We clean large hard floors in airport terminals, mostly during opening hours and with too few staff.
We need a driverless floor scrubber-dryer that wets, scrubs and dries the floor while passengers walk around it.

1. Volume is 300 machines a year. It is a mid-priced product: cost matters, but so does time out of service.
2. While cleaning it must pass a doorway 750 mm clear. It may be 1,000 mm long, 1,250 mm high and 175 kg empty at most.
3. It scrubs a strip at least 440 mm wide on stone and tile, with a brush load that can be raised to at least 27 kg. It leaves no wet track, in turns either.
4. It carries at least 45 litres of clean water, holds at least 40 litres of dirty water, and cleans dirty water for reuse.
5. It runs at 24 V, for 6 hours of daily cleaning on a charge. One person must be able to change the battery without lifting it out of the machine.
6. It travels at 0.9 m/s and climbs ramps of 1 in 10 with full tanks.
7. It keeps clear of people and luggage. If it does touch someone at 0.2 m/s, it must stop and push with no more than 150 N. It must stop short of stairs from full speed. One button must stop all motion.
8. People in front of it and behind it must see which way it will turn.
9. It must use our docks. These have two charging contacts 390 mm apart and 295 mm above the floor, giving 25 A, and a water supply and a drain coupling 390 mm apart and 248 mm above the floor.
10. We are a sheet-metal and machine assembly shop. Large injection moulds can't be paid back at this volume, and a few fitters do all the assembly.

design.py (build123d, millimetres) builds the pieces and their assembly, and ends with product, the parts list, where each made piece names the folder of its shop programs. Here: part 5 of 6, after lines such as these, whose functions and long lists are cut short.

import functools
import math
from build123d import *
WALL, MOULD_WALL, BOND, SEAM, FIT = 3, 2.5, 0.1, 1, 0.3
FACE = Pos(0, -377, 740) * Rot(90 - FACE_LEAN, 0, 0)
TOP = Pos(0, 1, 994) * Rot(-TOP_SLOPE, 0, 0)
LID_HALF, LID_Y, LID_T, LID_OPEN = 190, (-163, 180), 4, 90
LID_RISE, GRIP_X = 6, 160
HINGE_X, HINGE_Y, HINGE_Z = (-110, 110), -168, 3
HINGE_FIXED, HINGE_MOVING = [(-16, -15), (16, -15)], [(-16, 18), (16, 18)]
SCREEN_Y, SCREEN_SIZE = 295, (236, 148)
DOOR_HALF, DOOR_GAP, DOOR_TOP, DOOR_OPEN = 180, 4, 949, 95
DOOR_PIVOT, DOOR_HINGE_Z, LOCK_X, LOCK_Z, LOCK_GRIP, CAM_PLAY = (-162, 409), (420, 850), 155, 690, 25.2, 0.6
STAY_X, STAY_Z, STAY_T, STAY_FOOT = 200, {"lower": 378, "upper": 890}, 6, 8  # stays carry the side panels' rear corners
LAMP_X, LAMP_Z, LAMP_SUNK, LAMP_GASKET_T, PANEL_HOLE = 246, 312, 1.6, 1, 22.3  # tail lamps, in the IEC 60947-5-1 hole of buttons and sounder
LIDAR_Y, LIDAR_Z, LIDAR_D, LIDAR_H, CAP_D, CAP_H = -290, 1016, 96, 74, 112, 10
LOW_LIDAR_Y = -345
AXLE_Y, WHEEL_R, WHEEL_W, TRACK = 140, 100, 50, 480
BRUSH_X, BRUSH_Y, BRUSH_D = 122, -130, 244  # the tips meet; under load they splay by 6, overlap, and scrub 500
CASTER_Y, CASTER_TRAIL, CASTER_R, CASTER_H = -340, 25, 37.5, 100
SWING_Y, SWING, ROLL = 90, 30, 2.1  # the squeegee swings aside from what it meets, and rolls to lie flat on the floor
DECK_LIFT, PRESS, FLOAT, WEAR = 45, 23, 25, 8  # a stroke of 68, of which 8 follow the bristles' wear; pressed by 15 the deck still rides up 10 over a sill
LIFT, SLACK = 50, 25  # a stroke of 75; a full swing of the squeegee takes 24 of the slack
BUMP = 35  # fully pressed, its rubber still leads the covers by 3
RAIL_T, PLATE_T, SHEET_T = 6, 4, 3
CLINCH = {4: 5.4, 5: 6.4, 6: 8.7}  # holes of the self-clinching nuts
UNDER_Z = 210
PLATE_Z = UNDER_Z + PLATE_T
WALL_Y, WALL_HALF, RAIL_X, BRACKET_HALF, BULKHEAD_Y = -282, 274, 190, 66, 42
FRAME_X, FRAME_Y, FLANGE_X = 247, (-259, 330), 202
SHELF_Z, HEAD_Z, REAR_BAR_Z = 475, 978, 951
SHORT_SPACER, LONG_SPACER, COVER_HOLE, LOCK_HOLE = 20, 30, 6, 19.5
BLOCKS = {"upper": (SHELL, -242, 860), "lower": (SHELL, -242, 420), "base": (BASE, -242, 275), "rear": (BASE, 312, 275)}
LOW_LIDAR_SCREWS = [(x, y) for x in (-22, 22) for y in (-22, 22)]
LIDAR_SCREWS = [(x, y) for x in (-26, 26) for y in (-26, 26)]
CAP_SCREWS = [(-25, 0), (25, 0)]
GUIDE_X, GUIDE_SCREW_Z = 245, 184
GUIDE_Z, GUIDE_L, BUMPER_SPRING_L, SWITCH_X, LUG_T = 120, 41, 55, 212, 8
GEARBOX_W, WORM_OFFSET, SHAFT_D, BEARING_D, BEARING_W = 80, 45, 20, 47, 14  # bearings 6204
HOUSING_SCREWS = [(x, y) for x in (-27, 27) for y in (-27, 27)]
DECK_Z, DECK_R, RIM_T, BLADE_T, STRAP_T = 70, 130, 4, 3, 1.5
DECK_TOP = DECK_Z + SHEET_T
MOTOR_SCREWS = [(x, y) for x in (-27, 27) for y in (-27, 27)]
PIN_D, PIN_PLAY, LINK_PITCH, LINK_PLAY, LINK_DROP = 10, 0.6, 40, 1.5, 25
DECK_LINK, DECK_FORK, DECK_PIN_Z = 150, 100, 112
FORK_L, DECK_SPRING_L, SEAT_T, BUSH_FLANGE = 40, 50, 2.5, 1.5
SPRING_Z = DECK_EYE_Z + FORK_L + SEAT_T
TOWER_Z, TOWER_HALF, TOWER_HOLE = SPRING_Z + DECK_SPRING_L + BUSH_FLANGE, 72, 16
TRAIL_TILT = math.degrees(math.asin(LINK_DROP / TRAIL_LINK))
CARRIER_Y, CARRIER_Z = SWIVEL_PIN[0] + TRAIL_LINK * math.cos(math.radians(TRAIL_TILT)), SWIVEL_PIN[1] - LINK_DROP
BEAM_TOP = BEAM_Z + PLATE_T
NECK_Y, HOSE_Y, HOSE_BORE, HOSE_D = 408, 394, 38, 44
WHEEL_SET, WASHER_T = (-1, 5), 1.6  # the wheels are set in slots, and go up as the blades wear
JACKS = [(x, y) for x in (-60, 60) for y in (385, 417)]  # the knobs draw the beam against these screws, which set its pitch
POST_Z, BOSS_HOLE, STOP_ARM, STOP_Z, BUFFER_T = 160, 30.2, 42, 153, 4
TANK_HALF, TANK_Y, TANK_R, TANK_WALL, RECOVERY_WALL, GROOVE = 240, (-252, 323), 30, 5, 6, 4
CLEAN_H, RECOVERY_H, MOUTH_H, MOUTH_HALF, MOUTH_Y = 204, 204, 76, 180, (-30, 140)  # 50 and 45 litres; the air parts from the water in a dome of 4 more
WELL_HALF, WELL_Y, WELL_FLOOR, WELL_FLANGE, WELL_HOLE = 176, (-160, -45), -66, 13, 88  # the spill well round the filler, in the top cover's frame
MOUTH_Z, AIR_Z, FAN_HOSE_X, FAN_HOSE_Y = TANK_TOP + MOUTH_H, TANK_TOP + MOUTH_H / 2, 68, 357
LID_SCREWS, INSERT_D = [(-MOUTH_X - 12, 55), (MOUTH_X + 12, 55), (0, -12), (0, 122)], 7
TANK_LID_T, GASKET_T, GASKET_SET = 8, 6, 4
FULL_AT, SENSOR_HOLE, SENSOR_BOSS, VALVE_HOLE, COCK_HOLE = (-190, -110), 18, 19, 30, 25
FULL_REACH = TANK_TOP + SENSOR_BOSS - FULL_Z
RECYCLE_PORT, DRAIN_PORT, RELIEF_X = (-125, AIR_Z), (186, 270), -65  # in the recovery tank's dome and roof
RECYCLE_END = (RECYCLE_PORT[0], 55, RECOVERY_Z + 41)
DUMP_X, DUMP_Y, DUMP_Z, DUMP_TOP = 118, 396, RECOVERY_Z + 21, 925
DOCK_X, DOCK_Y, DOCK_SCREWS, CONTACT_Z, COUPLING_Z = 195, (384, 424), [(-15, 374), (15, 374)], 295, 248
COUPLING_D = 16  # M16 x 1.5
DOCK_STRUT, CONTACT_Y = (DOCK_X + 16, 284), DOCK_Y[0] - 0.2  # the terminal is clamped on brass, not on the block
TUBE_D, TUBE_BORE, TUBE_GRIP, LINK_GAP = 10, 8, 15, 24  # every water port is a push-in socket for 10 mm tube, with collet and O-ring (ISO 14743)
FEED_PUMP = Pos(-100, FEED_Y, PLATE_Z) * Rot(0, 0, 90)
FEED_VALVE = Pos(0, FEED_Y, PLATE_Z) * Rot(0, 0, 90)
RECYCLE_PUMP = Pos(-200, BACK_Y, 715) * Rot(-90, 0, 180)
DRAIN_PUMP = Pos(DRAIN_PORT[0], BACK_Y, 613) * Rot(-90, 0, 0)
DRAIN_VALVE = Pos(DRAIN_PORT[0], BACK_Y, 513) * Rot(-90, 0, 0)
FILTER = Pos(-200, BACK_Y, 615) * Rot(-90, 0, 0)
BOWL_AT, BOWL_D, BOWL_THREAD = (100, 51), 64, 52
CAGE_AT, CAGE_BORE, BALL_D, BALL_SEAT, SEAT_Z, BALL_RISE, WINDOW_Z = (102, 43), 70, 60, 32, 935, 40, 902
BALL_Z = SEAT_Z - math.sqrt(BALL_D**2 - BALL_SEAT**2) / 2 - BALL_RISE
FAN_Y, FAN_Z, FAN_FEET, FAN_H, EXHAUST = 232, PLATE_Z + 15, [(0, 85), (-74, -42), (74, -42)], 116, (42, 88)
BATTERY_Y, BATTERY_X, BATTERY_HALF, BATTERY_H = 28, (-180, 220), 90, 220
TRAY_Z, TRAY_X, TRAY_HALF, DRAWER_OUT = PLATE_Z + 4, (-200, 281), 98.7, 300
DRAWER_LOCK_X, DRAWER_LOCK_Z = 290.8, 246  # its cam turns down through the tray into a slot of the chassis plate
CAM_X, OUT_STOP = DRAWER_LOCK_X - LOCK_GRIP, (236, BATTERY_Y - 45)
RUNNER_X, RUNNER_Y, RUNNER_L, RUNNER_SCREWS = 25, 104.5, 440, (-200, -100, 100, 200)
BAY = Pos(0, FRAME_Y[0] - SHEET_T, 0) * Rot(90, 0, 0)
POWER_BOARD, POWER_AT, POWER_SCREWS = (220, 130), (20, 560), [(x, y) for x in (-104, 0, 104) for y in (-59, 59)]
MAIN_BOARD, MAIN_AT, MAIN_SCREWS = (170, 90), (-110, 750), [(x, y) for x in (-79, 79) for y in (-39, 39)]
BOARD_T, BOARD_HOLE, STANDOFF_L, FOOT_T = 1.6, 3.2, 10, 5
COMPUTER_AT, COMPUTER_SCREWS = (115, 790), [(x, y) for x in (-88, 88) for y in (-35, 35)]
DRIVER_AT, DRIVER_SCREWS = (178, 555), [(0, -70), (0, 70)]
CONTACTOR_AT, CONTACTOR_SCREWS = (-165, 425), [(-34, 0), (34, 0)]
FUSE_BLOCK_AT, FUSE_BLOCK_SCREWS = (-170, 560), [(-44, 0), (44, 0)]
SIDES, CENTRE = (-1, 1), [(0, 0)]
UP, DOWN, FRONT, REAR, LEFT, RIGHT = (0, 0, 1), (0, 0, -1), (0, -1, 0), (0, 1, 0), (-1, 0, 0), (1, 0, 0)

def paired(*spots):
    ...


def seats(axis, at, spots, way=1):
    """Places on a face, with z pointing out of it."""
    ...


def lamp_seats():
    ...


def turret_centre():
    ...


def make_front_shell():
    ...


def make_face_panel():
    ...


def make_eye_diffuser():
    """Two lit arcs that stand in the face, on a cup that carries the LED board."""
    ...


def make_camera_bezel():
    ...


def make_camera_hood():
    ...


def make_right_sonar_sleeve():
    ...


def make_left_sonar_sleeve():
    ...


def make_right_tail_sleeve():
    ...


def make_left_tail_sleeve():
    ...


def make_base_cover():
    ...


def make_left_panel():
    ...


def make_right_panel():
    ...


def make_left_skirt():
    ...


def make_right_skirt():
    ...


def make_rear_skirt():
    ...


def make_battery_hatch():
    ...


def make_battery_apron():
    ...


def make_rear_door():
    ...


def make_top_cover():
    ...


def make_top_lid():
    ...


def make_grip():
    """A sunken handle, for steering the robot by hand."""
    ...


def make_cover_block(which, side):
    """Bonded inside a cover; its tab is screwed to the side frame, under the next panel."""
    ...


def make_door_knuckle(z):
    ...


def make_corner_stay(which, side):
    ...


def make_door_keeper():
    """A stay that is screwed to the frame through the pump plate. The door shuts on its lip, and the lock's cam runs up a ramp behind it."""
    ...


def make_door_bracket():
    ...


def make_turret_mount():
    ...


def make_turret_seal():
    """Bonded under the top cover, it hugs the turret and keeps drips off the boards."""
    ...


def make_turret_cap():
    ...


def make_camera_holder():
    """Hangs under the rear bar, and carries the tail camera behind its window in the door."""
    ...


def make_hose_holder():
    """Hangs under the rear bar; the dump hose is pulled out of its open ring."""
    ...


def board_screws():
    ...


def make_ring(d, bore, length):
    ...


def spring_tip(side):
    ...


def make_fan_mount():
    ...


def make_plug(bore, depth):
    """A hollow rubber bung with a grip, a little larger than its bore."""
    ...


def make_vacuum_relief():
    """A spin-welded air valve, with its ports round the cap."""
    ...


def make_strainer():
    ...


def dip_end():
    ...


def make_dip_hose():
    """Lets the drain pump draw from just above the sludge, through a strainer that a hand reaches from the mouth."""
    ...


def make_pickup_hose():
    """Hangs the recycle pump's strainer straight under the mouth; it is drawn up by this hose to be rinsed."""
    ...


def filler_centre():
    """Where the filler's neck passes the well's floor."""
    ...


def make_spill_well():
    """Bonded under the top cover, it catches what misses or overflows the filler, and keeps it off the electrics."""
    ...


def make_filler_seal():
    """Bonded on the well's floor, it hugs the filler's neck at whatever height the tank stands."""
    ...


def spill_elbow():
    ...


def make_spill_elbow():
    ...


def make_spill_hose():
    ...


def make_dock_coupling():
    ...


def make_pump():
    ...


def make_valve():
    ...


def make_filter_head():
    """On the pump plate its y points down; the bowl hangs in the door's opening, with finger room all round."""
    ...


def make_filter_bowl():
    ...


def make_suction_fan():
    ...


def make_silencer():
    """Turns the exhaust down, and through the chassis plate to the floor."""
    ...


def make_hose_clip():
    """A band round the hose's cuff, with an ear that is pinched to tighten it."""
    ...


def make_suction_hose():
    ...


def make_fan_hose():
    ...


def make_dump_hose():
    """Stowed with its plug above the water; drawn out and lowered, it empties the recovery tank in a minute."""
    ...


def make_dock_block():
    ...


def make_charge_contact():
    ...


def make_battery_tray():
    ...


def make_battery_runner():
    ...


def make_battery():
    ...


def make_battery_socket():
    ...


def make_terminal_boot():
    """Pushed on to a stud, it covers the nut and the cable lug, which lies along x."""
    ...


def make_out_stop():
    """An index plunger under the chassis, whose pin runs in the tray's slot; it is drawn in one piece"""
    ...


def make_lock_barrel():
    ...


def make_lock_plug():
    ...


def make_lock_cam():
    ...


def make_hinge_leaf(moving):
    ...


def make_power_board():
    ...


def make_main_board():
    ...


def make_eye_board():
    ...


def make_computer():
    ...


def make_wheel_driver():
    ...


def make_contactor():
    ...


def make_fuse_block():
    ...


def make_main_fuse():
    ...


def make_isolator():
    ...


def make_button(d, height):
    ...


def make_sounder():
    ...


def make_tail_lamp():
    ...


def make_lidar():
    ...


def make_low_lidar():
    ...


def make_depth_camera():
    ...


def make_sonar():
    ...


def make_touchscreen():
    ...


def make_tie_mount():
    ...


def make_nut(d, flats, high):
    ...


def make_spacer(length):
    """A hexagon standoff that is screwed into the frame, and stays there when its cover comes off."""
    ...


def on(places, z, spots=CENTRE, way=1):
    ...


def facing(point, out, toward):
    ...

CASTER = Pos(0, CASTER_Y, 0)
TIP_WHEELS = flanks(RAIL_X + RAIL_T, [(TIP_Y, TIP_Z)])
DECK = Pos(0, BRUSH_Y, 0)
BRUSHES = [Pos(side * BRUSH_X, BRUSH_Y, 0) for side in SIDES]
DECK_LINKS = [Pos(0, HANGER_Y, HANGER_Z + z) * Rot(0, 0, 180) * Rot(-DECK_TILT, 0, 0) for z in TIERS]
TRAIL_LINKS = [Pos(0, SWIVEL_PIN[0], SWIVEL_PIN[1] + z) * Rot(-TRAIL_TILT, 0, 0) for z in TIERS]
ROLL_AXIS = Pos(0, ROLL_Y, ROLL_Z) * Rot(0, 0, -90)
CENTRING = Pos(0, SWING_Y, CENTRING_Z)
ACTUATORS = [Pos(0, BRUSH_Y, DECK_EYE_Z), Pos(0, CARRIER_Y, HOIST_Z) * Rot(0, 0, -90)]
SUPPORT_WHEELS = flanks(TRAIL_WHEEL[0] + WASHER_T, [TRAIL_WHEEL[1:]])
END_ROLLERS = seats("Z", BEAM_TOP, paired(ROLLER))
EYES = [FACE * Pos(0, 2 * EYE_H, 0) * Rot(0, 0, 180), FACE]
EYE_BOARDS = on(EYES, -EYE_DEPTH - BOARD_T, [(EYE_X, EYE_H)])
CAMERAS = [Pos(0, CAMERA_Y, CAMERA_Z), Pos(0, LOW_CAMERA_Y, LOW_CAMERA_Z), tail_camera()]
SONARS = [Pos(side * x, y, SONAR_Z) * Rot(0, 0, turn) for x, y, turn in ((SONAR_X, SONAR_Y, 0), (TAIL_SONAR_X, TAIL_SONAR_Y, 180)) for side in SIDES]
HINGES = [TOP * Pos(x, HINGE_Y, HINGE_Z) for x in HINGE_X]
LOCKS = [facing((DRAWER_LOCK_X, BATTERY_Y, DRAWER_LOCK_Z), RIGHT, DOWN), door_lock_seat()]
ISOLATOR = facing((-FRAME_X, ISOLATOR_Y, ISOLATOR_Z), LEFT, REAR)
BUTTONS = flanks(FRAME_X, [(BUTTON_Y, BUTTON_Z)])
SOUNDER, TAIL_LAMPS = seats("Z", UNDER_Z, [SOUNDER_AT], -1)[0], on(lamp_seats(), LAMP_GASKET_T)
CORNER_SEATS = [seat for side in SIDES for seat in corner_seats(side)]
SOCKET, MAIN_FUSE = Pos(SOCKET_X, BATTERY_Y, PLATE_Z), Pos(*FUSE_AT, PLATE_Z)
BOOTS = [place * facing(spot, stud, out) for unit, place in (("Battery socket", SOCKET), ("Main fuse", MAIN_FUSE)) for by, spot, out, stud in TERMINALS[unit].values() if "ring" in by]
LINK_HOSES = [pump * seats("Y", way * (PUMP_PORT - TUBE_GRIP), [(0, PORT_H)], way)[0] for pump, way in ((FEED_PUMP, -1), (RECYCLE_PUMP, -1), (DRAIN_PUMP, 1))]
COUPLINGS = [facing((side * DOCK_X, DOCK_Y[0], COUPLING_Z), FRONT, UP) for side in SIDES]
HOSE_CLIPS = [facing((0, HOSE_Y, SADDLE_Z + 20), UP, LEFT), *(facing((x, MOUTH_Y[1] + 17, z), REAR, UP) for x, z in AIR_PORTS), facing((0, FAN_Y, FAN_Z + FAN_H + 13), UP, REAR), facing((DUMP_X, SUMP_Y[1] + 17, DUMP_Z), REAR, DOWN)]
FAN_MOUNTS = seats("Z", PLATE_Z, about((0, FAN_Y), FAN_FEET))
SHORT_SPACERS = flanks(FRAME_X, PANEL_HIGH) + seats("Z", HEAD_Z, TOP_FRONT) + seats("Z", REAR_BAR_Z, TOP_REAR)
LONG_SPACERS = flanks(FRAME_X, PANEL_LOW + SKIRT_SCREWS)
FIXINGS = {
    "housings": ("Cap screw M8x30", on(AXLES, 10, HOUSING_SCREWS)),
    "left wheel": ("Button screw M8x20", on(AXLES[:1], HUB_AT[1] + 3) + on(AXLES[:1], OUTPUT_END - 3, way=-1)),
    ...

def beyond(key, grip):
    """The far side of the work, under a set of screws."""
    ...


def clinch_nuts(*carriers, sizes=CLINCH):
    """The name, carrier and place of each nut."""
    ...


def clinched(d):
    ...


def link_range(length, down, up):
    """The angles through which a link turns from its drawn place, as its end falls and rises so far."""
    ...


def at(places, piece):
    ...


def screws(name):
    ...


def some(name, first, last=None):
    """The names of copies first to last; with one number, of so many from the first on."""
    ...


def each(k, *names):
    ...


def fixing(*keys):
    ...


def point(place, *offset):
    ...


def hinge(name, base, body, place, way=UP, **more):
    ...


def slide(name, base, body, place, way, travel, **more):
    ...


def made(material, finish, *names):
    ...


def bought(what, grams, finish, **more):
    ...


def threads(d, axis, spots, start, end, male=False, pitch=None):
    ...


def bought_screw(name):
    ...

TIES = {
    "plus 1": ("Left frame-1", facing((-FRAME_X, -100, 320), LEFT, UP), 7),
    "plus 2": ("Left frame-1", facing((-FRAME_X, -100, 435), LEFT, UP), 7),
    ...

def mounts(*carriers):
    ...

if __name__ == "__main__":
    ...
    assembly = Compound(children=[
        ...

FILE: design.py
        facing((RELIEF_X, MOUTH_Y[1], AIR_Z), REAR, UP) * make_vacuum_relief(),  # Vacuum relief-1
        *at([facing(end, REAR, UP) for end in (RECYCLE_END, dip_end())], make_strainer()),  # Strainer
        make_dip_hose(),  # Dip hose-1
        make_pickup_hose(),  # Pickup hose-1
        TOP * make_spill_well(),  # Spill well-1
        TOP * Pos(*filler_centre(), WELL_FLOOR) * make_filler_seal(),  # Filler seal-1
        spill_elbow() * make_spill_elbow(),  # Spill elbow-1
        make_spill_hose(),  # Spill hose-1
        *at([FEED_PUMP, RECYCLE_PUMP, DRAIN_PUMP], make_pump()),  # Pump
        *at([FEED_VALVE, DRAIN_VALVE], make_valve()),  # Valve
        *at(LINK_HOSES, make_ring(TUBE_D, TUBE_BORE, LINK_GAP + 2 * TUBE_GRIP)),  # Link hose
        FILTER * make_filter_head(),  # Filter head-1
        FILTER * seats("Y", 15, [BOWL_AT])[0] * make_filter_bowl(),  # Filter bowl-1
        *at(FAN_MOUNTS, make_fan_mount()),  # Fan mount
        Pos(0, FAN_Y, FAN_Z) * make_suction_fan(),  # Suction fan-1
        make_silencer(),  # Silencer-1
        make_suction_hose(),  # Suction hose-1
        make_fan_hose(),  # Fan hose-1
        make_dump_hose(),  # Dump hose-1
        Pos(DUMP_X, DUMP_Y, DUMP_TOP) * make_plug(HOSE_BORE, 22),  # Dump plug-1
        make_hose_holder(),  # Hose holder-1
        *at(HOSE_CLIPS, make_hose_clip()),  # Hose clip
        *at([Pos(side * DOCK_X, 0, 0) for side in SIDES], make_dock_block()),  # Dock block
        *at(seats("Y", DOCK_Y[1], paired((DOCK_X, CONTACT_Z))), make_charge_contact()),  # Charge contact
        *at(seats("Y", CONTACT_Y, paired((DOCK_X, CONTACT_Z)), -1), make_ring(18, 6.4, 1.6)),  # Contact washer
        *at(COUPLINGS, make_dock_coupling()),  # Dock coupling

        *at([Pos(RUNNER_X, BATTERY_Y + side * RUNNER_Y, PLATE_Z) * Rot(0, 0, 90 - 90 * side) for side in SIDES], make_battery_runner()),  # Battery runner
        Pos(0, BATTERY_Y, 0) * make_battery_tray(),  # Battery tray-1
        Pos(*OUT_STOP, UNDER_Z) * make_out_stop(),  # Out stop-1
        Pos(0, BATTERY_Y, TRAY_Z + SHEET_T) * make_battery(),  # Battery-1
        SOCKET * make_battery_socket(),  # Battery socket-1
        MAIN_FUSE * make_main_fuse(),  # Main fuse-1
        *at(BOOTS, make_terminal_boot()),  # Terminal boot
        ISOLATOR * make_isolator(),  # Isolator-1
        BUTTONS[0] * make_button(44, 40),  # Stop button-1
        BUTTONS[1] * make_button(28, 29),  # Reset button-1
        SOUNDER * make_sounder(),  # Sounder-1
        *at(TAIL_LAMPS, make_tail_lamp()),  # Tail lamp
        *at(lamp_seats(), make_ring(29, PANEL_HOLE, LAMP_GASKET_T)),  # Lamp gasket
        *at(on(BUTTONS, -SHEET_T - 5) + on([SOUNDER], -PLATE_T - 5) + on(lamp_seats(), -WALL - 5), make_nut(22, 27, 5)),  # Button nut
        *at(on([BAY], -SHEET_T, board_screws()), make_ring(4.2, 3, STANDOFF_L)),  # Standoff
        BAY * Pos(*POWER_AT, STANDOFF_L - SHEET_T) * make_power_board(),  # Power board-1
        BAY * Pos(*MAIN_AT, STANDOFF_L - SHEET_T) * make_main_board(),  # Main board-1
        BAY * Pos(*COMPUTER_AT) * make_computer(),  # Computer-1
        BAY * Pos(*DRIVER_AT) * make_wheel_driver(),  # Wheel driver-1
        BAY * Pos(*CONTACTOR_AT) * make_contactor(),  # Contactor-1
        BAY * Pos(*FUSE_BLOCK_AT) * make_fuse_block(),  # Fuse block-1
        Pos(0, LIDAR_Y, HEAD_Z) * make_turret_mount(),  # Turret mount-1
        Pos(0, LIDAR_Y, LIDAR_Z) * make_lidar(),  # Lidar-1
        Pos(0, LIDAR_Y, LIDAR_Z + LIDAR_H) * make_turret_cap(),  # Turret cap-1
        Pos(0, LOW_LIDAR_Y, UNDER_Z) * make_low_lidar(),  # Low lidar-1
        *at(CAMERAS, make_depth_camera()),  # Depth camera
        make_camera_holder(),  # Camera holder-1
        *at(SONARS, make_sonar()),  # Sonar
        TOP * make_touchscreen(),  # Touchscreen-1

        make_front_shell(),  # Front shell-1
        FACE * make_face_panel(),  # Face panel-1

        *at(EYES, make_eye_diffuser()),  # Eye diffuser
        *at(EYE_BOARDS, make_eye_board()),  # Eye board
        make_camera_bezel(),  # Camera bezel-1
        make_base_cover(),  # Base cover-1
        make_camera_hood(),  # Camera hood-1
        make_left_sonar_sleeve(),  # Left sonar sleeve-1
        make_right_sonar_sleeve(),  # Right sonar sleeve-1
        make_left_panel(),  # Left panel-1
        make_right_panel(),  # Right panel-1
        make_left_skirt(),  # Left skirt-1
        make_right_skirt(),  # Right skirt-1
        make_rear_skirt(),  # Rear skirt-1
        make_left_tail_sleeve(),  # Left tail sleeve-1
        make_right_tail_sleeve(),  # Right tail sleeve-1
        make_battery_hatch(),  # Battery hatch-1
        make_battery_apron(),  # Battery apron-1
        make_rear_door(),  # Rear door-1
        TOP * make_top_cover(),  # Top cover-1
        TOP * make_top_lid(),  # Top lid-1
        *at(on([TOP], 0, paired((GRIP_X, SCREEN_Y))), make_grip()),  # Grip
        TOP * Pos(*turret_centre(), -WALL - GASKET_T) * make_turret_seal(),  # Turret seal-1
        *at(HINGES, make_hinge_leaf(False)),  # Hinge base
        *at(HINGES, make_hinge_leaf(True)),  # Hinge leaf
        make_cover_block("upper", -1),  # Left upper block-1
        make_cover_block("upper", 1),  # Right upper block-1
        make_cover_block("lower", -1),  # Left lower block-1
        make_cover_block("lower", 1),  # Right lower block-1
        make_cover_block("base", -1),  # Left base block-1
        make_cover_block("base", 1),  # Right base block-1
        make_cover_block("rear", -1),  # Left rear block-1
        make_cover_block("rear", 1),  # Right rear block-1
        make_door_knuckle(DOOR_HINGE_Z[0]),  # Lower knuckle-1
        make_door_knuckle(DOOR_HINGE_Z[1]),  # Upper knuckle-1
        make_corner_stay("lower", -1),  # Left lower stay-1
        make_corner_stay("upper", -1),  # Left upper stay-1
        make_corner_stay("lower", 1),  # Right lower stay-1
        make_corner_stay("upper", 1),  # Right upper stay-1
        make_door_keeper(),  # Door keeper-1
        *at(on(CORNER_SEATS, -WALL - BOND), make_ring(6, 5, -8)),  # Stay insert
        *at([Pos(0, 0, z) for z in DOOR_HINGE_Z], make_door_bracket()),  # Door bracket
        *at(LOCKS, make_lock_barrel()),  # Lock barrel
        *at(LOCKS, make_lock_plug()),  # Lock plug
        *at(LOCKS, make_lock_cam()),  # Lock cam
        *at(on(LOCKS[:1], TRAY_X[1] - DRAWER_LOCK_X) + on(LOCKS[1:], -WALL - 4.5) + on(LOCKS[:1], TRAY_X[1] - SHEET_T - DRAWER_LOCK_X, way=-1), make_nut(19, 24, 4)),  # Lock nut
        *at(SHORT_SPACERS, make_spacer(SHORT_SPACER)),  # Short spacer
        *at(LONG_SPACERS, make_spacer(LONG_SPACER)),  # Long spacer
        *at([place for _, place, _ in TIES.values()], make_tie_mount()),  # Tie mount

        *clinched(4),  # Clinch nut M4
        *clinched(5),  # Clinch nut M5
        *clinched(6),  # Clinch nut M6
        *at(beyond("door", 16 + PLATE_T) + seats("Z", BEAM_TOP + PLATE_T, JACKS), make_nut(5, 8, 4.7)),  # Jam nut M5
        *at(beyond("support wheels", 16 + WASHER_T + PLATE_T) + beyond("rollers", 16 + PLATE_T) + seats("Y", FRAME_Y[1], paired(DOCK_STRUT)), make_nut(6, 10, 5.2)),  # Jam nut M6
        *at(beyond("tip wheels", 16 + RAIL_T), make_nut(10, 16, 8.4)),  # Jam nut M10
        *screws("Button screw M4x10"),  # Button screw M4x10
        *screws("Button screw M4x8"),  # Button screw M4x8
        *screws("Button screw M5x10"),  # Button screw M5x10
        *screws("Button screw M5x16"),  # Button screw M5x16
        *screws("Button screw M5x8"),  # Button screw M5x8
        *screws("Button screw M8x20"),  # Button screw M8x20
        *screws("Cap screw M10x16"),  # Cap screw M10x16
        *screws("Cap screw M3x10"),  # Cap screw M3x10
        *screws("Cap screw M3x16"),  # Cap screw M3x16
        *screws("Cap screw M3x8"),  # Cap screw M3x8
        *screws("Cap screw M4x10"),  # Cap screw M4x10
        *screws("Cap screw M4x16"),  # Cap screw M4x16
        *screws("Cap screw M4x50"),  # Cap screw M4x50
        *screws("Cap screw M5x10"),  # Cap screw M5x10
        *screws("Cap screw M5x12"),  # Cap screw M5x12
        *screws("Cap screw M6x10"),  # Cap screw M6x10
        *screws("Cap screw M6x12"),  # Cap screw M6x12
        *screws("Cap screw M6x55"),  # Cap screw M6x55
        *screws("Cap screw M8x30"),  # Cap screw M8x30
        *screws("Countersunk screw M4x16"),  # Countersunk screw M4x16
        *screws("Shoulder screw 10x100"),  # Shoulder screw 10x100
        *screws("Shoulder screw 12x16"),  # Shoulder screw 12x16
        *screws("Shoulder screw 12x60"),  # Shoulder screw 12x60
        *screws("Shoulder screw 6x16"),  # Shoulder screw 6x16
        *screws("Shoulder screw 8x16"),  # Shoulder screw 8x16
        *screws("Tapping screw 2.9x9.5"),  # Tapping screw 2.9x9.5
        *screws("Thumb screw M5x20"),  # Thumb screw M5x20
    ])

    DRIVE = "brushless right-angle gear motor 24 V 250 W, 25:1, with hollow 20 mm output, spring brake and encoder"
    SCRUB = "sealed DC gear motor 24 V 150 W, 16:1, 180 rpm"
    LIFTER, HOIST = (f"self-locking linear actuator 24 V 40 W, 750 N, {stroke} mm, with end switches{more}" for stroke, more in ((DECK_LIFT + PRESS, " and a 10k potentiometer"), (LIFT + SLACK, "")))
    WHEEL, CASTOR = "drive wheel 200 x 50 with polyurethane tyre, keyed 20 mm bore", "stainless twin-wheel swivel castor 75 mm, 100 kg, sealed ball races"
    BRUSH, HINGE, LOCK = "twist-lock disc brush 244 mm", "torque hinge 50 mm, 1.5 N m", "quarter-turn cam lock 19 mm"
    SILVER, BLACK, STEEL = "#c9c7c4 paint", "#141414 plastic", "stainless steel"
    HANDS = ((1, "left", LEFT), (2, "right", RIGHT))
    seated = {"deck float": 0}  # its spring holds the plunger on its stop while the deck is lifted
    cuffs = [("Suction hose-1", "Hose saddle-1"), ("Suction hose-1", "Air spigot-1"), ("Fan hose-1", "Air spigot-2"), ("Fan hose-1", "Suction fan-1"), ("Dump hose-1", "Air spigot-3")]
    linked = [("Pump-1", "Valve-1"), ("Pump-2", "Filter head-1"), ("Pump-3", "Valve-2")]
    cover_blocks = [f"{hand} {which} block" for which in BLOCKS for hand in ("Left", "Right")]
    stays = [f"{hand} {which} stay" for hand in ("Left", "Right") for which in STAY_Z]

    product = {
        "name": "Driverless floor scrubber",
        "yearly": 300,
        "pieces": {
            **made("mild steel S235", "black paint", "Chassis plate", "Front wall", "Chassis rail", "Caster bracket", "Link hanger", "Actuator tower", "Bumper band", "Bumper plate", "Bumper lug"),
            **made("mild steel S235", "black paint", "Chassis rib", "Bulkhead", "Swing stop"),
            **made("mild steel S235", "dark grey paint", "Left frame", "Right frame", "Shelf", "Head plate", "Rear bar", "Tank bar", "Door bracket"),
            **made("mild steel S235", "light grey paint", "Pump plate", "Battery tray"),
            **made("aluminium 5052-H32", "aluminium", "Electronics tray"),
            **made("aluminium 6061-T6", "aluminium", "Bearing housing", "Bearing spacer", "Brush hub"),
            **made("aluminium 6061-T6", "black anodised aluminium", "Turret mount", "Turret cap"),
            **made("stainless steel 303", STEEL, "Wheel shaft", "Seal sleeve", "Deck pin", "Squeegee pin", "Clevis pin", "Swing post"),
            **made("stainless steel 304", STEEL, "Deck plate", "Deck rim", "Skirt strap", "Deck fork", "Deck link", "Lock cam", "Deck spring", "Bumper spring"),
            **made("stainless steel 304", STEEL, "Swivel fork", "Swivel boss", "Squeegee link", "Carrier fork", "Carrier plate", "Squeegee beam", "Front rib", "Rear rib", "Front strap", "Rear strap", "Wheel lug"),
            **made("stainless steel 304", STEEL, "Spring fork", "Spring anchor", "Roll block", "Roll cradle"),
            **made("stainless spring steel 301", STEEL, "Centring spring"),
            **made("brass C360", "nickel", "Charge contact"),
            **made("acetal (POM)", "white plastic", "Deck spacer", "Plunger bush", "Rope spool", "Support wheel", "End roller", "Tip wheel", "Bumper guide", "Battery runner"),
            **made("rubber EPDM", "black rubber", "Splash skirt", "Filler seal"),
            **made("rubber NR", "#8c2a22 rubber", "Front blade", "Rear blade"),
            **made("foam", "black foam", "Tank gasket", "Turret seal"),
            **made("acrylic", "clear", "Tank lid"),
            **made("HDPE", "#dfe8ee plastic", "Clean tank"),
            **made("HDPE", "#70777d plastic", "Recovery tank"),
            **made("ABS", SILVER, "Front shell", "Left panel", "Right panel", "Battery hatch", "Rear door", "Camera bezel"),
            **made("ABS", BLACK, "Base cover", "Left skirt", "Right skirt", "Rear skirt", "Battery apron", "Camera hood", "Grip"),
            **made("ABS V0", BLACK, "Dock block"),
            **made("ABS", "#2a2826 plastic", "Top cover", "Top lid", "Spill well"),
            **made("acrylic", "#070708 plastic", "Face panel"),
            **made("PC", "#ffe566 plastic", "Eye diffuser"),
            **made("ABS", "grey plastic", "Float cage", "Float cup", "Cage cover"),
            **made("PP", "yellow plastic", "Debris basket"),
            **made("PA12", BLACK, "Left sonar sleeve", "Right sonar sleeve", "Left tail sleeve", "Right tail sleeve", "Camera holder", "Hose neck"),
            **made("PA12", "grey plastic", "Manifold", "Hose saddle", "Hose holder", "Lower knuckle", "Upper knuckle", "Door keeper", *cover_blocks, *stays),
            **made("FR4", "green", "Power board", "Main board", "Eye board"),
            "Drive gearmotor": bought(DRIVE, 5600, "#4b5560 paint", threads=[t for side in SIDES for t in threads(8, "X", HOUSING_SCREWS, side * GEARBOX_W / 2, side * (GEARBOX_W / 2 - 16))]),
            "Drive output": bought(DRIVE, 420, "steel"),
            "Bearing inner ring": {"bought": "BEARING 6204"},
            "Bearing outer ring": {"bought": "BEARING 6204"},
            "Lip seal": bought("radial lip seal 25 x 35 x 7 NBR", 6, "black rubber", material="rubber NBR"),
            "Key": bought("parallel key DIN 6885 A 6 x 6 x 22", 6, STEEL, material="stainless steel 304"),
            "Wheel": bought(WHEEL, 750, "aluminium", material="aluminium A356"),
            "Tyre": bought(WHEEL, 540, "#3c3c3e rubber"),
            "End washer": bought("washer ISO 7094 M8, 28 x 3", 13, STEEL, material="stainless steel 304"),
            "Caster plate": bought(CASTOR, 330, STEEL, material="stainless steel 304"),
            "Caster fork": bought(CASTOR, 340, STEEL, material="stainless steel 304"),
            "Caster wheels": bought(CASTOR, 280, "#9c2418 plastic"),
            "Brush gearmotor": bought(SCRUB, 3700, "#26282c paint", threads=threads(6, "Z", MOTOR_SCREWS, DECK_TOP, DECK_TOP + 14)),
            "Brush shaft": bought(SCRUB, 170, STEEL, threads=threads(8, "Z", CENTRE, 38, 58)),
            "Brush disc": bought(BRUSH, 420, BLACK, material="PP"),
            "Bristles": bought(BRUSH, 160, "#303030 plastic", material="PA6"),
            "Link bush": bought("flanged polymer plain bush 10 x 12 x 4", 0.5, "#d8c98a plastic", material="acetal (POM)"),
            "Swivel bush": bought("flanged polymer plain bush 20 x 23 x 11.5", 2, "#d8c98a plastic", material="acetal (POM)"),
            "Clip": {"bought": "DIN6799 8", "finish": STEEL},
            "Actuator": bought(LIFTER, 735, "aluminium"),
            "Actuator rod": bought(LIFTER, 140, STEEL),
            "Hoist": bought(HOIST, 750, "aluminium"),
            "Hoist rod": bought(HOIST, 150, STEEL),
            "Plunger washer": {"bought": "ISO7089 M12", "finish": STEEL},
            "Wheel washer": {"bought": "ISO7089 M6", "finish": STEEL},
            "Stay insert": {"bought": "INSERT M5x8"},
            "Clevis": bought("clevis DIN 71752 G 10 x 20", 75, STEEL, material="stainless steel 304", threads=threads(10, "Z", CENTRE, FORK_L, 20)),
            "Spring seat": bought("washer ISO 7093 M10, 30 x 2.5", 12, STEEL, material="stainless steel 304"),
            "Swing buffer": bought("EPDM edge buffer for 6 mm plate, 25 long", 4, "black rubber", material="rubber EPDM"),
            "Fan mount": bought("rubber mount 20 x 15, M6 male and female", 14, "black rubber", threads=threads(6, "Z", CENTRE, 0, -10, True) + threads(6, "Z", CENTRE, 15, 8)),
            "Star knob": bought("star knob 40 with stainless M8 x 15 stud", 30, "yellow plastic", threads=threads(8, "Z", CENTRE, 0, -15, True)),
            "Bumper rubber": bought("extruded EPDM bumper profile 26 mm, with closed ends", 380, "black rubber", material="rubber EPDM"),
            "Bumper switch": bought("inductive proximity switch, block type, 12 V, 4 mm, PNP, normally closed, with M8 socket", 20, BLACK),
            "Drop sensor": bought("laser time-of-flight drop sensor 12 V 0.3 W, 1 m, 10 ms, PNP, on while it sees the floor", 15, BLACK),
            "Insert": bought("closed-end knurled rivet nut M5 with a 4 mm spacing collar", 4, STEEL, material="stainless steel 304", threads=threads(5, "Z", CENTRE, GASKET_SET, -11)),
            "Sensor boss": bought("spin-weld boss M12 x 1", 7, "white plastic", material="HDPE", threads=threads(12, "Z", CENTRE, SENSOR_BOSS, -TANK_WALL, pitch=1)),
            "Valve boss": bought("spin-weld boss M24 x 1.5", 9, "white plastic", material="HDPE", threads=threads(24, "Z", CENTRE, SENSOR_BOSS, -TANK_WALL, pitch=1.5)),
            "Float valve": bought("bottom-entry float valve M24 x 1.5 with seal, 6 bar, 10 mm push-in port", 70, "white plastic", material="acetal (POM)", threads=threads(24, "Z", CENTRE, 0, -24, True, 1.5)),
            "Filler cap": bought("vented EPDM filler cap for a 60 mm hole", 35, "blue rubber", material="rubber EPDM"),  # its vent is left off
            "Float ball": bought("hollow PP float ball 60 mm", 20, "white plastic", material="PP"),
            "Demister": bought("open-cell filter foam sleeve 10 ppi, for a 75 mm cage", 2, "black foam", material="foam"),
            "Spill elbow": bought("solvent-weld drain elbow with a 16 mm hose tail", 10, BLACK, material="ABS"),  # its barbs are left off
            "Spill hose": bought("corrugated drain hose 20 x 16, 0.82 m, with cuffs", 70, "grey plastic", material="TPU"),  # its ribs are left off
            "Vacuum relief": bought("spin-weld vacuum relief valve, 12 kPa", 30, "white plastic", material="HDPE"),  # a hose full of water takes 9
            "Strainer": bought("0.5 mm mesh suction strainer with a barbed 8 mm stem", 6, "yellow plastic", material="PP"),  # its barbs are left off
            "Dip hose": bought("formed polyurethane dip hose 8.5 x 6", 2, "blue plastic", material="TPU"),
            "Pickup hose": bought("formed polyurethane pickup hose 8.5 x 6", 10, "blue plastic", material="TPU"),
            "Level gauge": bought("ultrasonic level gauge M12 with seal, 12 V 0.1 W, pulse output", 12, "blue plastic", threads=threads(12, "Z", CENTRE, 0, -25, True, 1)),
            "Air spigot": bought("spin-weld hose spigot 38 mm", 20, "white plastic", material="HDPE"),
            "Stop cock": bought("spin-weld stop cock with a 10 mm push-in port", 14, "white plastic", material="HDPE"),
            "Drain cock": bought("spin-weld drain cock with a 19 mm barb", 35, "white plastic", material="HDPE"),
            "Drain tube": bought("polyurethane hose 25 x 19", 55, "blue plastic", material="TPU"),
            "Link hose": bought("polyurethane hose 10 x 8", 2, "blue plastic", material="TPU"),
            "Push-in stud": bought("push-in stud M10 x 1 with seal, for 10 mm tube", 18, "nickel", material="brass C360", threads=threads(10, "Z", CENTRE, 0, -7, True, 1)),
            "Tank elbow": bought("spin-weld elbow with stop cock and a 10 mm push-in port", 16, "white plastic", material="HDPE"),
            "Level switch": bought("optical level sensor M12 with seal, 12 V 0.1 W", 12, "blue plastic", threads=threads(12, "Z", CENTRE, 0, -FULL_REACH, True, 1)),
            "Pump": bought("diaphragm water pump 24 V 30 W, 4 l/min, with 2 bar bypass and 10 mm push-in ports", 620, "#26282c paint"),
            "Valve": bought("solenoid water valve 24 V 5 W, normally closed, with 10 mm push-in ports", 150, "blue plastic"),
            "Filter head": bought("water filter head with 10 mm push-in ports", 220, "blue plastic", material="PP", threads=threads(BOWL_THREAD, "Y", [BOWL_AT], 15, 5, pitch=2)),
            "Filter bowl": bought("ribbed screw-on filter bowl with a three-stage cartridge", 260, "#cfe3ee plastic", material="PP", threads=threads(BOWL_THREAD, "Z", CENTRE, 0, -9, True, 2)),
            "Suction fan": bought("brushless bypass suction fan 24 V 250 W, 14 kPa, with driver, soft start and isolated speed input", 1900, "#26282c paint"),
            "Silencer": bought("foam-lined elbow exhaust silencer 36 mm", 170, BLACK, material="PP"),
            "Suction hose": bought("ribbed suction hose 38 mm, 0.5 m, with cuffs", 170, BLACK, material="TPU"),
            "Fan hose": bought("ribbed suction hose 38 mm, 0.85 m, with cuffs", 290, BLACK, material="TPU"),
            "Dump hose": bought("stretch drain hose 38 mm, 0.27 m drawing out to 0.9 m, with cuffs", 160, BLACK, material="TPU"),
            "Dump plug": bought("EPDM drain hose plug 38 mm", 20, "yellow rubber", material="rubber EPDM"),
            "Hose clip": bought("open one-ear hose clip with interlock, band 7 x 0.6", 5, STEEL, material="stainless steel 304", flexible=True),
            "Contact washer": bought("brass washer ISO 7093 M6, 18 x 1.6", 3, "brass", material="brass C260"),
            "Dock coupling": bought("water dock coupling M16 x 1.5 with check valve and a swivelling 10 mm push-in port", 14, "blue plastic", material="acetal (POM)", threads=threads(COUPLING_D, "Z", CENTRE, 0, -43, True, 1.5)),
            "Battery": bought("LiFePO4 battery pack 25.6 V 104 Ah in a steel case, with BMS protection, thermistor and a fused charge port that is dead until docked", 21000, "#2f5d9c paint"),
            "Battery socket": bought("blind-mate battery socket 100 A, floating 2 mm, with charge and RS485 contacts", 180, "orange plastic"),
            "Terminal boot": bought("push-on insulating boot for an M5 or M6 stud with a 16 mm2 lug", 3, "black rubber", material="rubber EPDM"),
            "Edge strip": bought("EPDM edge strip for 3 mm sheet, 0.41 m", 16, "black rubber", material="rubber EPDM"),
            "Sounder": bought("sealed piezo sounder 22 mm, 12 V 0.5 W, 85 dB", 20, BLACK, threads=threads(22, "Z", CENTRE, 0, -26, True, 1)),
            "Tail lamp": bought("sealed amber LED lamp 22 mm, 12 V 0.5 W", 15, "#f29a1a plastic", threads=threads(22, "Z", CENTRE, 0, -10, True, 1)),
            "Out stop": bought("stainless index plunger M10 x 1 with a 5 mm pin and lock nut", 25, STEEL, material="stainless steel 304", threads=threads(10, "Z", CENTRE, 0, 7, True, 1)),
            "Main fuse": bought("MIDI fuse 60 A 32 V in its holder", 60, "red plastic"),
            "Isolator": bought("battery isolator switch 48 V 100 A", 210, BLACK),
            "Stop button": bought("emergency stop button 22 mm, two NC contacts, 24 V 3 A", 45, "#5a1412 plastic", threads=threads(22, "Z", CENTRE, 0, -26, True, 1)),
            "Reset button": bought("push button 22 mm, two NO contacts, 24 V 3 A", 30, STEEL, threads=threads(22, "Z", CENTRE, 0, -26, True, 1)),
            "Lamp gasket": bought("EPDM panel gasket 22 x 29 x 1", 0.3, "black rubber", material="rubber EPDM"),
            "Button nut": bought("panel nut M22 x 1", 3, BLACK, threads=threads(22, "Z", CENTRE, 0, 5, pitch=1)),
            "Standoff": {"bought": f"STANDOFF M3x{STANDOFF_L}"},
            "Computer": bought("fanless computer 24 V 30 W with two PoE ports, CAN, Wi-Fi, 4G radio and inertial unit", 1300, "#3a3f46 paint"),
            "Wheel driver": bought("dual brushless servo driver 24 V, 2 x 15 A, 30 A peak, CAN, brake outputs, safe torque off and forward inhibit inputs", 480, "black anodised aluminium"),
            "Contactor": bought("sealed DC contactor 100 A, coil 12 V 4 W", 350, BLACK),
            "Fuse block": bought("blade fuse block 32 V 100 A with two banks and a negative bus: 35, 25, 5 and 5 A", 180, "#30343a plastic"),
            "Lidar": bought("16-line 3D lidar 9 W, power over Ethernet", 850, "#0b0b0c plastic", threads=threads(4, "Z", LIDAR_SCREWS, 0, 12) + threads(4, "Z", CAP_SCREWS, LIDAR_H, LIDAR_H - 9)),
            "Low lidar": bought("2D lidar 3 W, power over Ethernet", 170, "#1c2220 plastic", threads=threads(3, "Z", LOW_LIDAR_SCREWS, 0, -8)),
            "Depth camera": bought("USB depth camera 5 V 2 W", 75, "#0b0b0c plastic"),
            "Sonar": bought("sealed twin ultrasonic sensor 12 V 0.2 W", 25, "#3d3d3f plastic", material="ABS"),
            "Touchscreen": bought("10.1 inch touchscreen, USB-C, 5 V 6 W", 620, "#0c1420 plastic", material="PC"),
            "Hinge base": bought(HINGE, 35, BLACK, threads=threads(4, "Z", HINGE_FIXED, -HINGE_Z - LID_T, 2)),
            "Hinge leaf": bought(HINGE, 25, BLACK, threads=threads(4, "Z", HINGE_MOVING, -HINGE_Z, 2)),
            "Lock barrel": bought(LOCK, 22, "chrome", threads=threads(19, "Z", CENTRE, 0, 2.2 - LOCK_GRIP, True, 1)),
            "Lock plug": bought(LOCK, 20, "chrome", threads=threads(5, "Z", CENTRE, 0.1 - LOCK_GRIP - PLATE_T, -LOCK_GRIP + 9)),
            "Lock nut": bought("panel nut M19 x 1", 6, STEEL, threads=threads(19, "Z", CENTRE, 0, 4, pitch=1)),
            **{
                name: bought(f"stainless male-female hexagon standoff M5 x {length}", round(0.65 * length), STEEL, material="stainless steel 304", threads=threads(5, "Z", CENTRE, 0, -8, True) + threads(5, "Z", CENTRE, length, length - 10))
                for name, length in (("Short spacer", SHORT_SPACER), ("Long spacer", LONG_SPACER))
            },
            "Dowel": {"bought": "ISO2338 6x10"},
            "Weld nut": bought("stainless weld nut DIN 929 M8", 6, STEEL, material="stainless steel 304", threads=threads(8, "Z", CENTRE, 0, 6.5)),
            **{f"Clinch nut M{d}": {"bought": f"CLINCH M{d}"} for d in CLINCH},
            **{f"Jam nut M{d}": {"bought": f"ISO4032 M{d}", "finish": STEEL} for d in (5, 6, 10)},
            "Tie mount": bought("adhesive cable tie mount 19 x 19", 1, "white plastic", material="ABS"),
            # Machine screws in steel threads go in with medium thread locker; only those that turn with a shaft have it as a join
            **{screw: bought_screw(screw) for screw, _ in FIXINGS.values()},
        },
        "bodies": {
            "chassis": ["Chassis plate-1"],
            **{f"{side} wheel": each(k, "Wheel shaft", "Drive output", "Seal sleeve", "Wheel", "Tyre", "End washer") + [f"End washer-{k + 3}"] + some("Bearing inner ring", 2 * k - 1, 2 * k) + some("Key", 2 * k - 1, 2 * k) + fixing(f"{side} wheel") for k, side, _ in HANDS},
            "caster fork": ["Caster fork-1"],
            "caster wheels": ["Caster wheels-1"],
            "lower deck link": ["Deck link-1", *some("Link bush", 1, 4)],
            "upper deck link": ["Deck link-2", *some("Link bush", 5, 8)],
            "deck": each(1, "Deck plate", "Deck fork", "Manifold", "Push-in stud") + [n for k in (1, 2) for n in each(k, "Deck rim", "Splash skirt", "Skirt strap", "Brush gearmotor", "Deck spacer") + each(k + 2, "Deck pin", "Clip")] + fixing("brush motors", "splash skirts", "manifold"),
            **{f"{side} brush": each(k, "Brush shaft", "Brush hub", "Brush disc", "Bristles") + [f"Key-{k + 4}", f"End washer-{k + 5}"] + fixing(f"{side} brush") for k, side, _ in HANDS},
            "plunger": ["Clevis-1", "Clevis pin-1", "Clip-9", "Spring seat-1", *fixing("plunger")],
            "deck actuator": ["Actuator-1"],
            "deck rod": ["Actuator rod-1"],
            "swivel": ["Swivel fork-1", "Swivel boss-1", "Spring fork-1", *some("Swivel bush", 2), *some("Squeegee pin", 2), *some("Clip", 5, 6)],
            "lower squeegee link": ["Squeegee link-1", *some("Link bush", 9, 12)],
            "upper squeegee link": ["Squeegee link-2", *some("Link bush", 13, 16)],
            "carrier": each(1, "Carrier fork", "Roll block", "Rope spool") + some("Link bush", 17, 18) + some("Squeegee pin", 3, 4) + some("Clip", 7, 8),
            "squeegee": [
                *each(1, "Carrier plate", "Roll cradle", "Squeegee beam", "Front rib", "Rear rib", "Front blade", "Rear blade", "Front strap", "Rear strap", "Hose neck"),
                *(name for k in (1, 2) for name in each(k, "Wheel lug", "Wheel washer", "Star knob", "Weld nut")),
                *("Squeegee pin-5", "Clip-11", *some("Jam nut M6", 4), *some("Jam nut M5", 3, 6)),
                *fixing("support wheels", "rollers", "blades", "neck", "jacks"),
            ],
            "squeegee rod": ["Hoist rod-1"],
            **{f"{side} {name.lower()}": [f"{name}-{k}"] for k, side, _ in HANDS for name in ("Support wheel", "End roller", "Tip wheel")},
            "float": ["Float ball-1"],
            "bumper": each(1, "Bumper band", "Bumper plate", "Bumper rubber") + some("Bumper lug", 2) + fixing("bumper"),
            "drawer": each(1, "Battery tray", "Battery", "Battery hatch", "Battery apron", "Lock barrel", "Lock nut") + ["Lock nut-3"] + fixing("battery", "hatch") + [nut for nut, _, _ in clinch_nuts("Battery tray-1")],
            "drawer cam": each(1, "Lock plug", "Lock cam") + fixing("drawer lock"),
            "door": each(1, "Rear door", "Lower knuckle", "Upper knuckle") + each(2, "Lock barrel", "Lock nut"),
            "door cam": each(2, "Lock plug", "Lock cam") + fixing("door lock"),
            "lid": ["Top lid-1", *some("Hinge leaf", 2), *fixing("top lid")],
        },
        "joins": [
            # MAG fillet welds on the chassis and bumper, TIG on stainless, spin welds on the tanks
            *(["Chassis plate-1", name, "weld"] for name in each(1, "Front wall", "Link hanger", "Actuator tower", "Bulkhead") + some("Chassis rail", 2) + some("Chassis rib", 2) + some("Swing stop", 2)),
            *(["Front wall-1", name, "weld"] for name in ["Caster bracket-1", *some("Chassis rail", 2), *some("Chassis rib", 2)]),
            *(["Bulkhead-1", name, "weld"] for name in some("Chassis rail", 2)),
            *(["Bumper plate-1", name, "weld"] for name in ["Bumper band-1", *some("Bumper lug", 2)]),
            *(["Deck plate-1", name, "weld"] for name in ["Deck fork-1", *some("Deck rim", 2)]),
            *(["Squeegee beam-1", name, "weld"] for name in ["Front rib-1", "Rear rib-1", *some("Wheel lug", 2), *some("Weld nut", 2)]),
            *(["Swivel fork-1", name, "weld"] for name in each(1, "Swivel boss", "Spring fork")),
            ["Carrier fork-1", "Roll block-1", "weld"],
            ["Carrier plate-1", "Roll cradle-1", "weld"],
            *(["Clean tank-1", name, "weld"] for name in each(1, "Tank elbow", "Sensor boss", "Valve boss", "Stop cock", "Drain cock")),
            *(["Recovery tank-1", name, "weld"] for name in ["Sensor boss-2", "Vacuum relief-1", "Stop cock-2", "Tank elbow-2", *some("Air spigot", 3)]),
            *([f"Link bush-{4 * i + k}", name, "press"] for i, name in enumerate(some("Deck link", 2) + some("Squeegee link", 2)) for k in range(1, 5)),
            *([name, "Roll block-1", "press"] for name in some("Link bush", 17, 18)),
            *([f"Stay insert-{k}", name, "press"] for k, name in enumerate(each(1, *stays, "Door keeper"), 1)),
            *([f"Terminal boot-{k}", name, "press"] for k, name in enumerate(["Battery socket-1"] * 2 + ["Main fuse-1"] * 2, 1)),
            ["Edge strip-1", "Left frame-1", "clamp"],
            *([f"{ring}-{k}", f"{seat}-{(k + 1) // 2}", "press"] for k in range(1, 5) for ring, seat in (("Bearing inner ring", "Wheel shaft"), ("Bearing outer ring", "Bearing housing"))),
            *([f"Lip seal-{k}", f"Bearing housing-{k}", "press"] for k in (1, 2)),
            *([name, "Swivel boss-1", "press"] for name in some("Swivel bush", 2)),
            *([name, "Recovery tank-1", "crimp"] for name in some("Insert", len(LID_SCREWS))),
            *([nut, carrier, "press"] for nut, carrier, _ in clinch_nuts()),
            *([name, "Electronics tray-1", "press"] for name in some("Standoff", len(board_screws()))),
            *([a, b, "press"] for a, b in (("Strainer-1", "Pickup hose-1"), ("Pickup hose-1", "Stop cock-2"), ("Dip hose-1", "Tank elbow-2"), ("Spill hose-1", "Spill elbow-1"), ("Demister-1", "Float cup-1"))),
            *([a, b, "press"] for a, b in (("Strainer-2", "Dip hose-1"), ("Drain tube-1", "Drain cock-1"), ("Dump plug-1", "Dump hose-1"), ("Filler cap-1", "Clean tank-1"))),
            *([f"Link hose-{k}", unit, "press"] for k, pair in enumerate(linked, 1) for unit in pair),
            *([dowel, "Chassis plate-1", "press"] for dowel in some("Dowel", 2)),
            ["Silencer-1", "Suction fan-1", "snap"],
            *([name, "Recovery tank-1", "rests"] for name in each(1, "Debris basket", "Cage cover")),
            *(["Float cage-1", name, "glue"] for name in each(1, "Float cup", "Cage cover")),
            *([tube, spigot, "press"] for tube, spigot in cuffs),
            *([tube, f"Hose clip-{k}", "clamp"] for k, (tube, _) in enumerate(cuffs, 1)),
            *([f"Brush disc-{k}", f"Brush hub-{k}", "snap"] for k in (1, 2)),
            *([screw, f"{shaft} shaft-{k}", "glue"] for k, side, _ in HANDS for shaft in ("Wheel", "Brush") for screw in fixing(f"{side} {shaft.lower()}")),
            *([f"{a}-{k}", f"{b}-{k}", "glue"] for k in (1, 2) for a, b in (("Swing buffer", "Swing stop"), ("Charge contact", "Dock block"))),
            ["Plunger bush-1", "Actuator tower-1", "press"],
            ["Bumper rubber-1", "Bumper band-1", "glue"],
            *(["Front shell-1", name, "glue"] for name in each(1, "Face panel", "Camera bezel", *cover_blocks[:4])),
            *(["Base cover-1", name, "glue"] for name in each(1, "Camera hood", "Left sonar sleeve", "Right sonar sleeve", *cover_blocks[4:6])),
            *(["Rear skirt-1", name, "glue"] for name in each(1, "Left tail sleeve", "Right tail sleeve", *cover_blocks[6:])),
            *(["Rear door-1", name, "glue"] for name in each(1, "Lower knuckle", "Upper knuckle")),
            *(["Face panel-1", name, "glue"] for name in some("Eye diffuser", 2)),
            *([f"Sonar-{k + first}", f"{side.title()} {end} sleeve-1", "glue"] for first, end in ((0, "sonar"), (2, "tail")) for k, side, _ in HANDS),
            *([mount, carrier, "glue"] for mount, carrier, _ in mounts()),
            *(["Top cover-1", name, "glue"] for name in ["Touchscreen-1", "Turret seal-1", "Spill well-1", *some("Grip", 2)]),
            *(["Spill well-1", name, "glue"] for name in each(1, "Filler seal", "Spill elbow")),
        ],
        "joints": [
            *(hinge(f"{side} wheel", "chassis", f"{side} wheel", Pos(out[0] * TRACK / 2, AXLE_Y, WHEEL_R), RIGHT) for _, side, out in HANDS),
            hinge("caster swivel", "chassis", "caster fork", CASTER * Pos(0, 0, CASTER_H - 8)),
            hinge("caster wheels", "caster fork", "caster wheels", CASTER * Pos(0, CASTER_TRAIL, CASTER_R), RIGHT),
            *(hinge(f"{side} tip wheel", "chassis", f"{side} tip wheel", TIP_WHEELS[k - 1] * Pos(0, 0, 8)) for k, side, _ in HANDS),
            hinge("lower deck link", "chassis", "lower deck link", DECK_LINKS[0], RIGHT, range=link_range(DECK_LINK, PRESS, DECK_LIFT), after=seated),
            hinge("upper deck link", "chassis", "upper deck link", DECK_LINKS[1], RIGHT, range=link_range(DECK_LINK, PRESS, DECK_LIFT), after=seated),
            hinge("deck pin", "lower deck link", "deck", DECK * Pos(0, 0, DECK_PIN_Z), RIGHT, range=link_range(DECK_LINK, PRESS, DECK_LIFT), after=seated),
            slide("deck float", "chassis", "plunger", DECK * Pos(0, 0, TOWER_Z), UP, FLOAT),
            hinge("actuator eye", "plunger", "deck actuator", ACTUATORS[0], RIGHT, range=[-1.5, 1.5]),
            slide("deck lift", "deck actuator", "deck rod", ACTUATORS[0] * Pos(0, 0, -120), UP, DECK_LIFT, range=[-PRESS, DECK_LIFT], after=seated),
            *(hinge(f"{side} brush", "deck", f"{side} brush", BRUSHES[k - 1] * Pos(0, 0, DECK_Z)) for k, side, _ in HANDS),
            hinge("squeegee swing", "chassis", "swivel", Pos(0, SWING_Y, POST_Z + 20), range=[-SWING, SWING]),
            hinge("lower squeegee link", "swivel", "lower squeegee link", TRAIL_LINKS[0], RIGHT, range=[0, 2 * TRAIL_TILT]),
            hinge("upper squeegee link", "swivel", "upper squeegee link", TRAIL_LINKS[1], RIGHT, range=[0, 2 * TRAIL_TILT]),
            hinge("squeegee pin", "lower squeegee link", "carrier", Pos(0, CARRIER_Y, CARRIER_Z), LEFT, range=[0, 2 * TRAIL_TILT]),
            hinge("squeegee roll", "carrier", "squeegee", ROLL_AXIS, RIGHT, range=[-ROLL, ROLL], holds_by="load", after={"squeegee lift": LIFT}),
            # The hoist runs SLACK further down, which only slackens the rope and lets the squeegee swing and settle; the range is the taut part
            slide("squeegee lift", "chassis", "squeegee rod", ACTUATORS[1] * Pos(0, 0, -120), UP, LIFT),
            *(hinge(f"{side} support wheel", "squeegee", f"{side} support wheel", SUPPORT_WHEELS[k - 1] * Pos(0, 0, 8)) for k, side, _ in HANDS),
            *(hinge(f"{side} end roller", "squeegee", f"{side} end roller", END_ROLLERS[k - 1] * Pos(0, 0, 8)) for k, side, _ in HANDS),
            slide("bumper", "chassis", "bumper", Pos(0, WALL_Y, GUIDE_Z), REAR, BUMP),
            slide("float", "chassis", "float", Pos(*CAGE_AT, BALL_Z), UP, BALL_RISE, holds_by="load"),
            slide("battery drawer", "chassis", "drawer", Pos(0, BATTERY_Y, TRAY_Z), RIGHT, DRAWER_OUT, after={"drawer lock": 90}),  # with the out stop pulled it slides right out, on to a trolley: it weighs 24 kg
            hinge("drawer lock", "drawer", "drawer cam", LOCKS[0], range=[0, 90], holds_by=each(1, "Lock barrel", "Lock plug")),
            hinge("rear door", "chassis", "door", Pos(*DOOR_PIVOT, DOOR_HINGE_Z[0]), range=[0, DOOR_OPEN], after={"door lock": 90}),
            hinge("door lock", "door", "door cam", LOCKS[1], range=[0, 90], holds_by=each(2, "Lock barrel", "Lock plug")),
            hinge("top lid", "chassis", "lid", HINGES[0], RIGHT, range=[0, LID_OPEN], holds_by=each(1, "Hinge base", "Hinge leaf")),
        ],
        "stops": [
            {"joint": "deck float", "at": 0, "between": [*fixing("plunger"), "Plunger washer-1"]},
            {"joint": "deck float", "at": FLOAT, "between": ["Spring seat-1", "Plunger bush-1"]},
            {"joint": "bumper", "at": 0, "between": [fixing("bumper")[0], "Bumper guide-1"]},
            {"joint": "bumper", "at": BUMP, "between": ["Bumper plate-1", "Front wall-1"]},
            {"joint": "squeegee swing", "at": SWING, "between": ["Swivel fork-1", "Swing buffer-1"]},
            {"joint": "squeegee swing", "at": -SWING, "between": ["Swivel fork-1", "Swing buffer-2"]},
            *({"joint": "squeegee roll", "at": side * ROLL, "between": ["Carrier plate-1", "Carrier fork-1"]} for side in SIDES),
            {"joint": "battery drawer", "at": 0, "between": ["Battery tray-1", "Battery socket-1"]},
            {"joint": "battery drawer", "at": DRAWER_OUT, "between": ["Battery tray-1", "Out stop-1"]},
            {"joint": "float", "at": 0, "between": ["Float ball-1", "Float cup-1"]},
            {"joint": "float", "at": BALL_RISE, "between": ["Float ball-1", "Float cage-1"]},
        ],
        "loops": [
            {"between": ["upper deck link", "deck"], "at": [0, BRUSH_Y, DECK_PIN_Z + LINK_PITCH], "axis": RIGHT},
            {"between": ["deck rod", "deck"], "at": [0, BRUSH_Y, DECK_PIN_Z + LINK_PITCH], "axis": RIGHT},
            {"between": ["upper squeegee link", "carrier"], "at": [0, CARRIER_Y, CARRIER_Z + LINK_PITCH], "axis": RIGHT},
        ],
        "couples": [{"follows": "squeegee pin", "drive": "squeegee lift", "ratio": 2 * TRAIL_TILT / LIFT, "cable": True}],

        "springs": [
            {"copy": "Deck spring-1", "from": ["plunger", [0, BRUSH_Y, SPRING_Z]], "to": ["chassis", [0, BRUSH_Y, SPRING_Z + DECK_SPRING_L]]},
            {"copy": "Centring spring-1", "from": ["chassis", point(CENTRING, *spring_tip(1))], "to": ["swivel", point(CENTRING, *spring_tip(-1))], "window": True},
            *({"copy": f"Bumper spring-{k}", "from": ["chassis", [out[0] * GUIDE_X, WALL_Y, GUIDE_Z]], "to": ["bumper", [out[0] * GUIDE_X, WALL_Y - BUMPER_SPRING_L, GUIDE_Z]]} for k, _, out in HANDS),
        ],
        "drives": [
            *({"joint": f"{side} wheel", "by": each(k, "Drive gearmotor", "Drive output"), "rated": 16, "peak": 40, "speed": 575, "brake": True} for k, side, _ in HANDS),
            *({"joint": f"{side} brush", "by": each(k, "Brush gearmotor", "Brush shaft"), "rated": 6, "peak": 12, "speed": 1080} for k, side, _ in HANDS),
            *({"joint": joint, "by": each(1, unit, f"{unit} rod"), "rated": 750, "peak": 1000, "speed": 10, "brake": True} for unit, joint in (("Actuator", "deck lift"), ("Hoist", "squeegee lift"))),
        ],
        "rolls": {"along": FRONT, "wheels": [["left wheel", "Tyre-1"], ["right wheel", "Tyre-2"], ["caster wheels", "Caster wheels-1"]]},
